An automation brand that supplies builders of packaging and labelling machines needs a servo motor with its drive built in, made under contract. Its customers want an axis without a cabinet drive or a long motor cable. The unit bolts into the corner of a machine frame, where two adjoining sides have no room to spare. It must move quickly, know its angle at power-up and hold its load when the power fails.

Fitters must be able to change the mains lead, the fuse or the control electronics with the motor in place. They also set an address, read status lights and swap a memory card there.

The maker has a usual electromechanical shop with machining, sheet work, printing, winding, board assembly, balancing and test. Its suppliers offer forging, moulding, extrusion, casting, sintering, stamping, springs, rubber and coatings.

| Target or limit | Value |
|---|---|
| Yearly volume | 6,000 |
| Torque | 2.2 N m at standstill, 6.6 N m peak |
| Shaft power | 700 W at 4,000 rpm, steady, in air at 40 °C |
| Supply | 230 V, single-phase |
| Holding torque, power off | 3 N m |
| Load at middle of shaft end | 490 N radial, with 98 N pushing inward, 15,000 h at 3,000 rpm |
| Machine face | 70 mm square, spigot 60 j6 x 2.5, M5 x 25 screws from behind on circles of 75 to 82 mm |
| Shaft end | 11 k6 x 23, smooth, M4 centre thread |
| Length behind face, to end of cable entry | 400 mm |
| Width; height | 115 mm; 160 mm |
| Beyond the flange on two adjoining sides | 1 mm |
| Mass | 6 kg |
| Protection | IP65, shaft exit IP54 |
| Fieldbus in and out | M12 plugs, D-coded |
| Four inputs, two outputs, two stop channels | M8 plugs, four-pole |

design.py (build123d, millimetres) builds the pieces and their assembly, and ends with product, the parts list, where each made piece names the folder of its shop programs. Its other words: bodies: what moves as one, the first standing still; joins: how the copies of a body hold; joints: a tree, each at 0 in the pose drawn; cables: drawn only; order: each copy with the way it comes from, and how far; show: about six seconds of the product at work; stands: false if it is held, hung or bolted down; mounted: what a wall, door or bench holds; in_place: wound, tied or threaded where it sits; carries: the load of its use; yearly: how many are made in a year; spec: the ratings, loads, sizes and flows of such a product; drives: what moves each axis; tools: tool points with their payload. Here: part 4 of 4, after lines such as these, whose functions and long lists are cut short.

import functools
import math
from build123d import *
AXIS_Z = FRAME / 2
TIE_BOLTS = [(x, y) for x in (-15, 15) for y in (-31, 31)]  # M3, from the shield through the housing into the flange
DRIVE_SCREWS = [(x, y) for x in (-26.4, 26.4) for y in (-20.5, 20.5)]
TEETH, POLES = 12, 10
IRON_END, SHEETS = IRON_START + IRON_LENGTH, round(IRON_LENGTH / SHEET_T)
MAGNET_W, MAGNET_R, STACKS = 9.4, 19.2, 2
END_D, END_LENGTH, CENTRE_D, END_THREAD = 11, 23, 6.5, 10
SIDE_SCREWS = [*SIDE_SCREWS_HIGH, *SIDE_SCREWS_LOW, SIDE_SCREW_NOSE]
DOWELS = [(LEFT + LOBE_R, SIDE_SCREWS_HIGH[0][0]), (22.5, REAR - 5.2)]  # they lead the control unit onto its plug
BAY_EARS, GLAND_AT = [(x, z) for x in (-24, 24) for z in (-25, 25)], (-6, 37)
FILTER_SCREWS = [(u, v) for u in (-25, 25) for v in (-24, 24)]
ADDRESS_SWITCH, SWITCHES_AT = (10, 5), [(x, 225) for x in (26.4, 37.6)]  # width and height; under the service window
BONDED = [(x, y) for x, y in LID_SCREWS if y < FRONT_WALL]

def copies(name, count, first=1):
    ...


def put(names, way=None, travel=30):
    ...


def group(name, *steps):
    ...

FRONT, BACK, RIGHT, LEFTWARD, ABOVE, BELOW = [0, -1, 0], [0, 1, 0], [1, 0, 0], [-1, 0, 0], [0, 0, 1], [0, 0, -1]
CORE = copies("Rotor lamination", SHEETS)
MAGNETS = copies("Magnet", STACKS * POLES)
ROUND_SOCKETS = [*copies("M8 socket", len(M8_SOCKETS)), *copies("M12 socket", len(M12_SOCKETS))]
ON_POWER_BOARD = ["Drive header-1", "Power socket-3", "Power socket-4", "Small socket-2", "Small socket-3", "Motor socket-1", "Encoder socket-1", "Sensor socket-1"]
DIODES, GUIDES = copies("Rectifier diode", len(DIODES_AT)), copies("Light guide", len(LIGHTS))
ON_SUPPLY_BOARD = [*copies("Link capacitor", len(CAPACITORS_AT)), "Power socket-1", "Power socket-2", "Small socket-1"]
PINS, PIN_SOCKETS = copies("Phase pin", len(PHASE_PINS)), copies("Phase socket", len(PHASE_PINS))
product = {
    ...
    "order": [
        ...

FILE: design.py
        group("rotor", put("Shaft-1"), put("Balance ring-1", BACK, 150), *[put(name, BACK, 145) for name in CORE[:SHEETS // STACKS]], put(MAGNETS[:POLES], BACK, 145),
              *[put(name, BACK, 115) for name in CORE[SHEETS // STACKS:]], put(MAGNETS[POLES:], BACK, 115), put("Rotor sleeve-1", BACK, 145), put("Balance ring-2", BACK, 85),
              put("Key-1", LEFTWARD, 20), put("Brake hub-1", BACK, 70), put("Hub circlip-1", BACK, 60), put("@front", FRONT, 55), put("Front circlip-1", FRONT)),
        group("shield", put("Rear shield-1"), put("Housing O-ring-1", FRONT), put("Flange O-ring-2", BACK), put(copies("Grommet", 4), FRONT, 70), put("Wave spring-1", FRONT, 65), put(["Rear bearing outer ring-1", "Rear bearing inner ring-1"], FRONT, 65),
              put(["Brake magnet-1", "Brake coil-1", *copies("Brake spring", 6), *copies("Brake spacer", 3), "Brake armature-1", "Brake disc-1", "Brake counterplate-1"], FRONT, 50), put(copies("Brake screw", 3), FRONT, 55)),
        group("power stage", put("Power board-1"), put("Power module-1", LEFTWARD), put(ON_POWER_BOARD, RIGHT)),
        group("supply", put("Supply board-1"), put(DIODES, RIGHT), put(ON_SUPPLY_BOARD, LEFTWARD, 45), put(["Power plug-2", "Small plug-1"], LEFTWARD, 45)),
        group("filter", put("Filter board-1"), put(["Mains terminal-1", "Mains choke-1", "Fuse holder-1"], BACK), put("Fuse-1", BACK)),
        group("mains", put("Mains module-1"), put("Gland seal-1", BACK), put("Cable gland-1", BACK), put("Gland nut-1", FRONT)),
        group("controller", put("Control board-1"), put("Drive socket-1", BELOW), put(["Signal socket-1", "Card holder-1", *copies("Address switch", len(SWITCHES_AT))], ABOVE)),
        group("service", put("Service cover-1"), put(GUIDES, ABOVE)),
        group("control unit", put("Control base-1"), put("@controller", ABOVE), put(copies("Board screw", 6), ABOVE), put(["Seam gasket-1", "Sleeve seal-1"], ABOVE), put("Control lid-1", ABOVE), put("Latch-1", FRONT),
              put(copies("Small lock washer", len(BONDED)), BELOW), put(copies("Lid screw", 6), BELOW), put("Side strip-1", RIGHT), put(copies("Sunk screw", 2), RIGHT), put("Service gasket-1", ABOVE), put("@service", ABOVE), put(copies("Sunk screw", 2, 3), ABOVE)),
        group("signal module", put("Signal cap-1"), put([*copies("M8 seal", 4), *copies("M12 seal", 2)], ABOVE), put(ROUND_SOCKETS, ABOVE), put([*copies("M8 nut", 4), *copies("M12 nut", 2)], BELOW), put("Signal board-1", BELOW), put("Signal header-1", BELOW), put("Signal base-1", BELOW, 45)),
        group("housed stator", put("Stator housing-1"), put("@stator", BACK, 90)),
        put("@rotor"), put("@housed stator", BACK, 170),
        put("@shield", BACK, 80), put(copies("Shield screw", len(TIE_BOLTS)), BACK, 175), put(["Encoder body-1", "Encoder hub-1"], BACK), put("Encoder screw-1", BACK), put(copies("Short screw", 2), BACK),
        put(PIN_SOCKETS, BACK), put(copies("Screw seal", len(DRIVE_SCREWS)), BACK),
        group("drive housing", put("Power housing-1"), put(copies("Dowel", len(DOWELS)), ABOVE), put("Heat sensor-1", RIGHT, 90), put("Sensor screw-1", RIGHT, 95)),
        put("@drive housing", BACK, 100), put(copies("Housing screw", 4), BACK, 150),
        put("Module pad-1", RIGHT, 90), put("@power stage", RIGHT, 90), put(copies("Module screw", 2), RIGHT, 95), put(copies("Board spacer", 4), RIGHT, 90),
        put(["Braking resistor-1", "Resistor bush-1"], RIGHT), put(copies("Short screw", 2, 7), RIGHT), put(["Power plug-3", "Power plug-4", "Small plug-3", "Motor plug-1", "Encoder plug-1", "Sensor plug-1"], RIGHT, 80),
        put("@supply", RIGHT, 55), put(copies("Short screw", 4, 3), RIGHT), put("Rectifier pad-1", RIGHT), put("Side gasket-1", RIGHT), put("Side cover-1", RIGHT), put(copies("Cover screw", len(SIDE_SCREWS)), RIGHT),
        {"put": ["Small plug-2"], "path": [[9, 0, 0], [0, 0, -12], [0, 35, 0]]}, {"put": ["Power plug-1"], "path": [[-12, 0, 0], [0, 30, 0]]},
        put("@filter", BACK), put(copies("Filter screw", len(FILTER_SCREWS)), BACK), put("Rear gasket-1", BACK), put("Rear cover-1", BACK), put(copies("Rear screw", 6), BACK),
        put("Earth lug-1", BACK), put("Lock washer-1", BACK), put("Earth screw-1", BACK), put("Mains gasket-1", BACK), put("@mains", BACK), put(copies("Mains screw", len(BAY_EARS)), BACK),
        put("Earth plate-1", ABOVE), put("Deck gasket-1", ABOVE), put("@control unit", ABOVE), put(copies("Unit washer", 3), ABOVE), put(copies("Unit screw", 3), ABOVE, 50),
        put("Signal gasket-1", ABOVE), put("@signal module", ABOVE, 35), put(copies("Signal screw", 2), ABOVE),
    ],
    "show": [{"move": {"shaft": 360}, "seconds": 1.5}, {"move": {"shaft": 90}, "seconds": 1.2}, {"move": {"shaft": 1530}, "seconds": 3.3, "steady": True}],
    "stands": False,
    "mounted": ["Front flange-1"],
    # Mass: motor with brake and power stage 4.5 kg, control unit 0.5 kg, modules 0.1 kg by estimate
    # The housing is IP65; the shaft, which has no lip seal, is IP54
    "spec": {"grams": 5100, "volts": 230, "watts": 700, "ip": 65, "mates": [["Front flange-1", "PCD 75"], ["Front flange-1", "PCD 82"], ["Shaft-1", "M4"]],
             "loads": [{"on": "Shaft-1", "newtons": 490, "way": [0, 0, -1], "at": [0, -END_LENGTH / 2, AXIS_Z]}, {"on": "Shaft-1", "newtons": 98, "way": [0, 1, 0], "at": [0, -END_LENGTH, AXIS_Z]},
                       {"joint": "shaft", "newton_metres": 6.6}]},
}
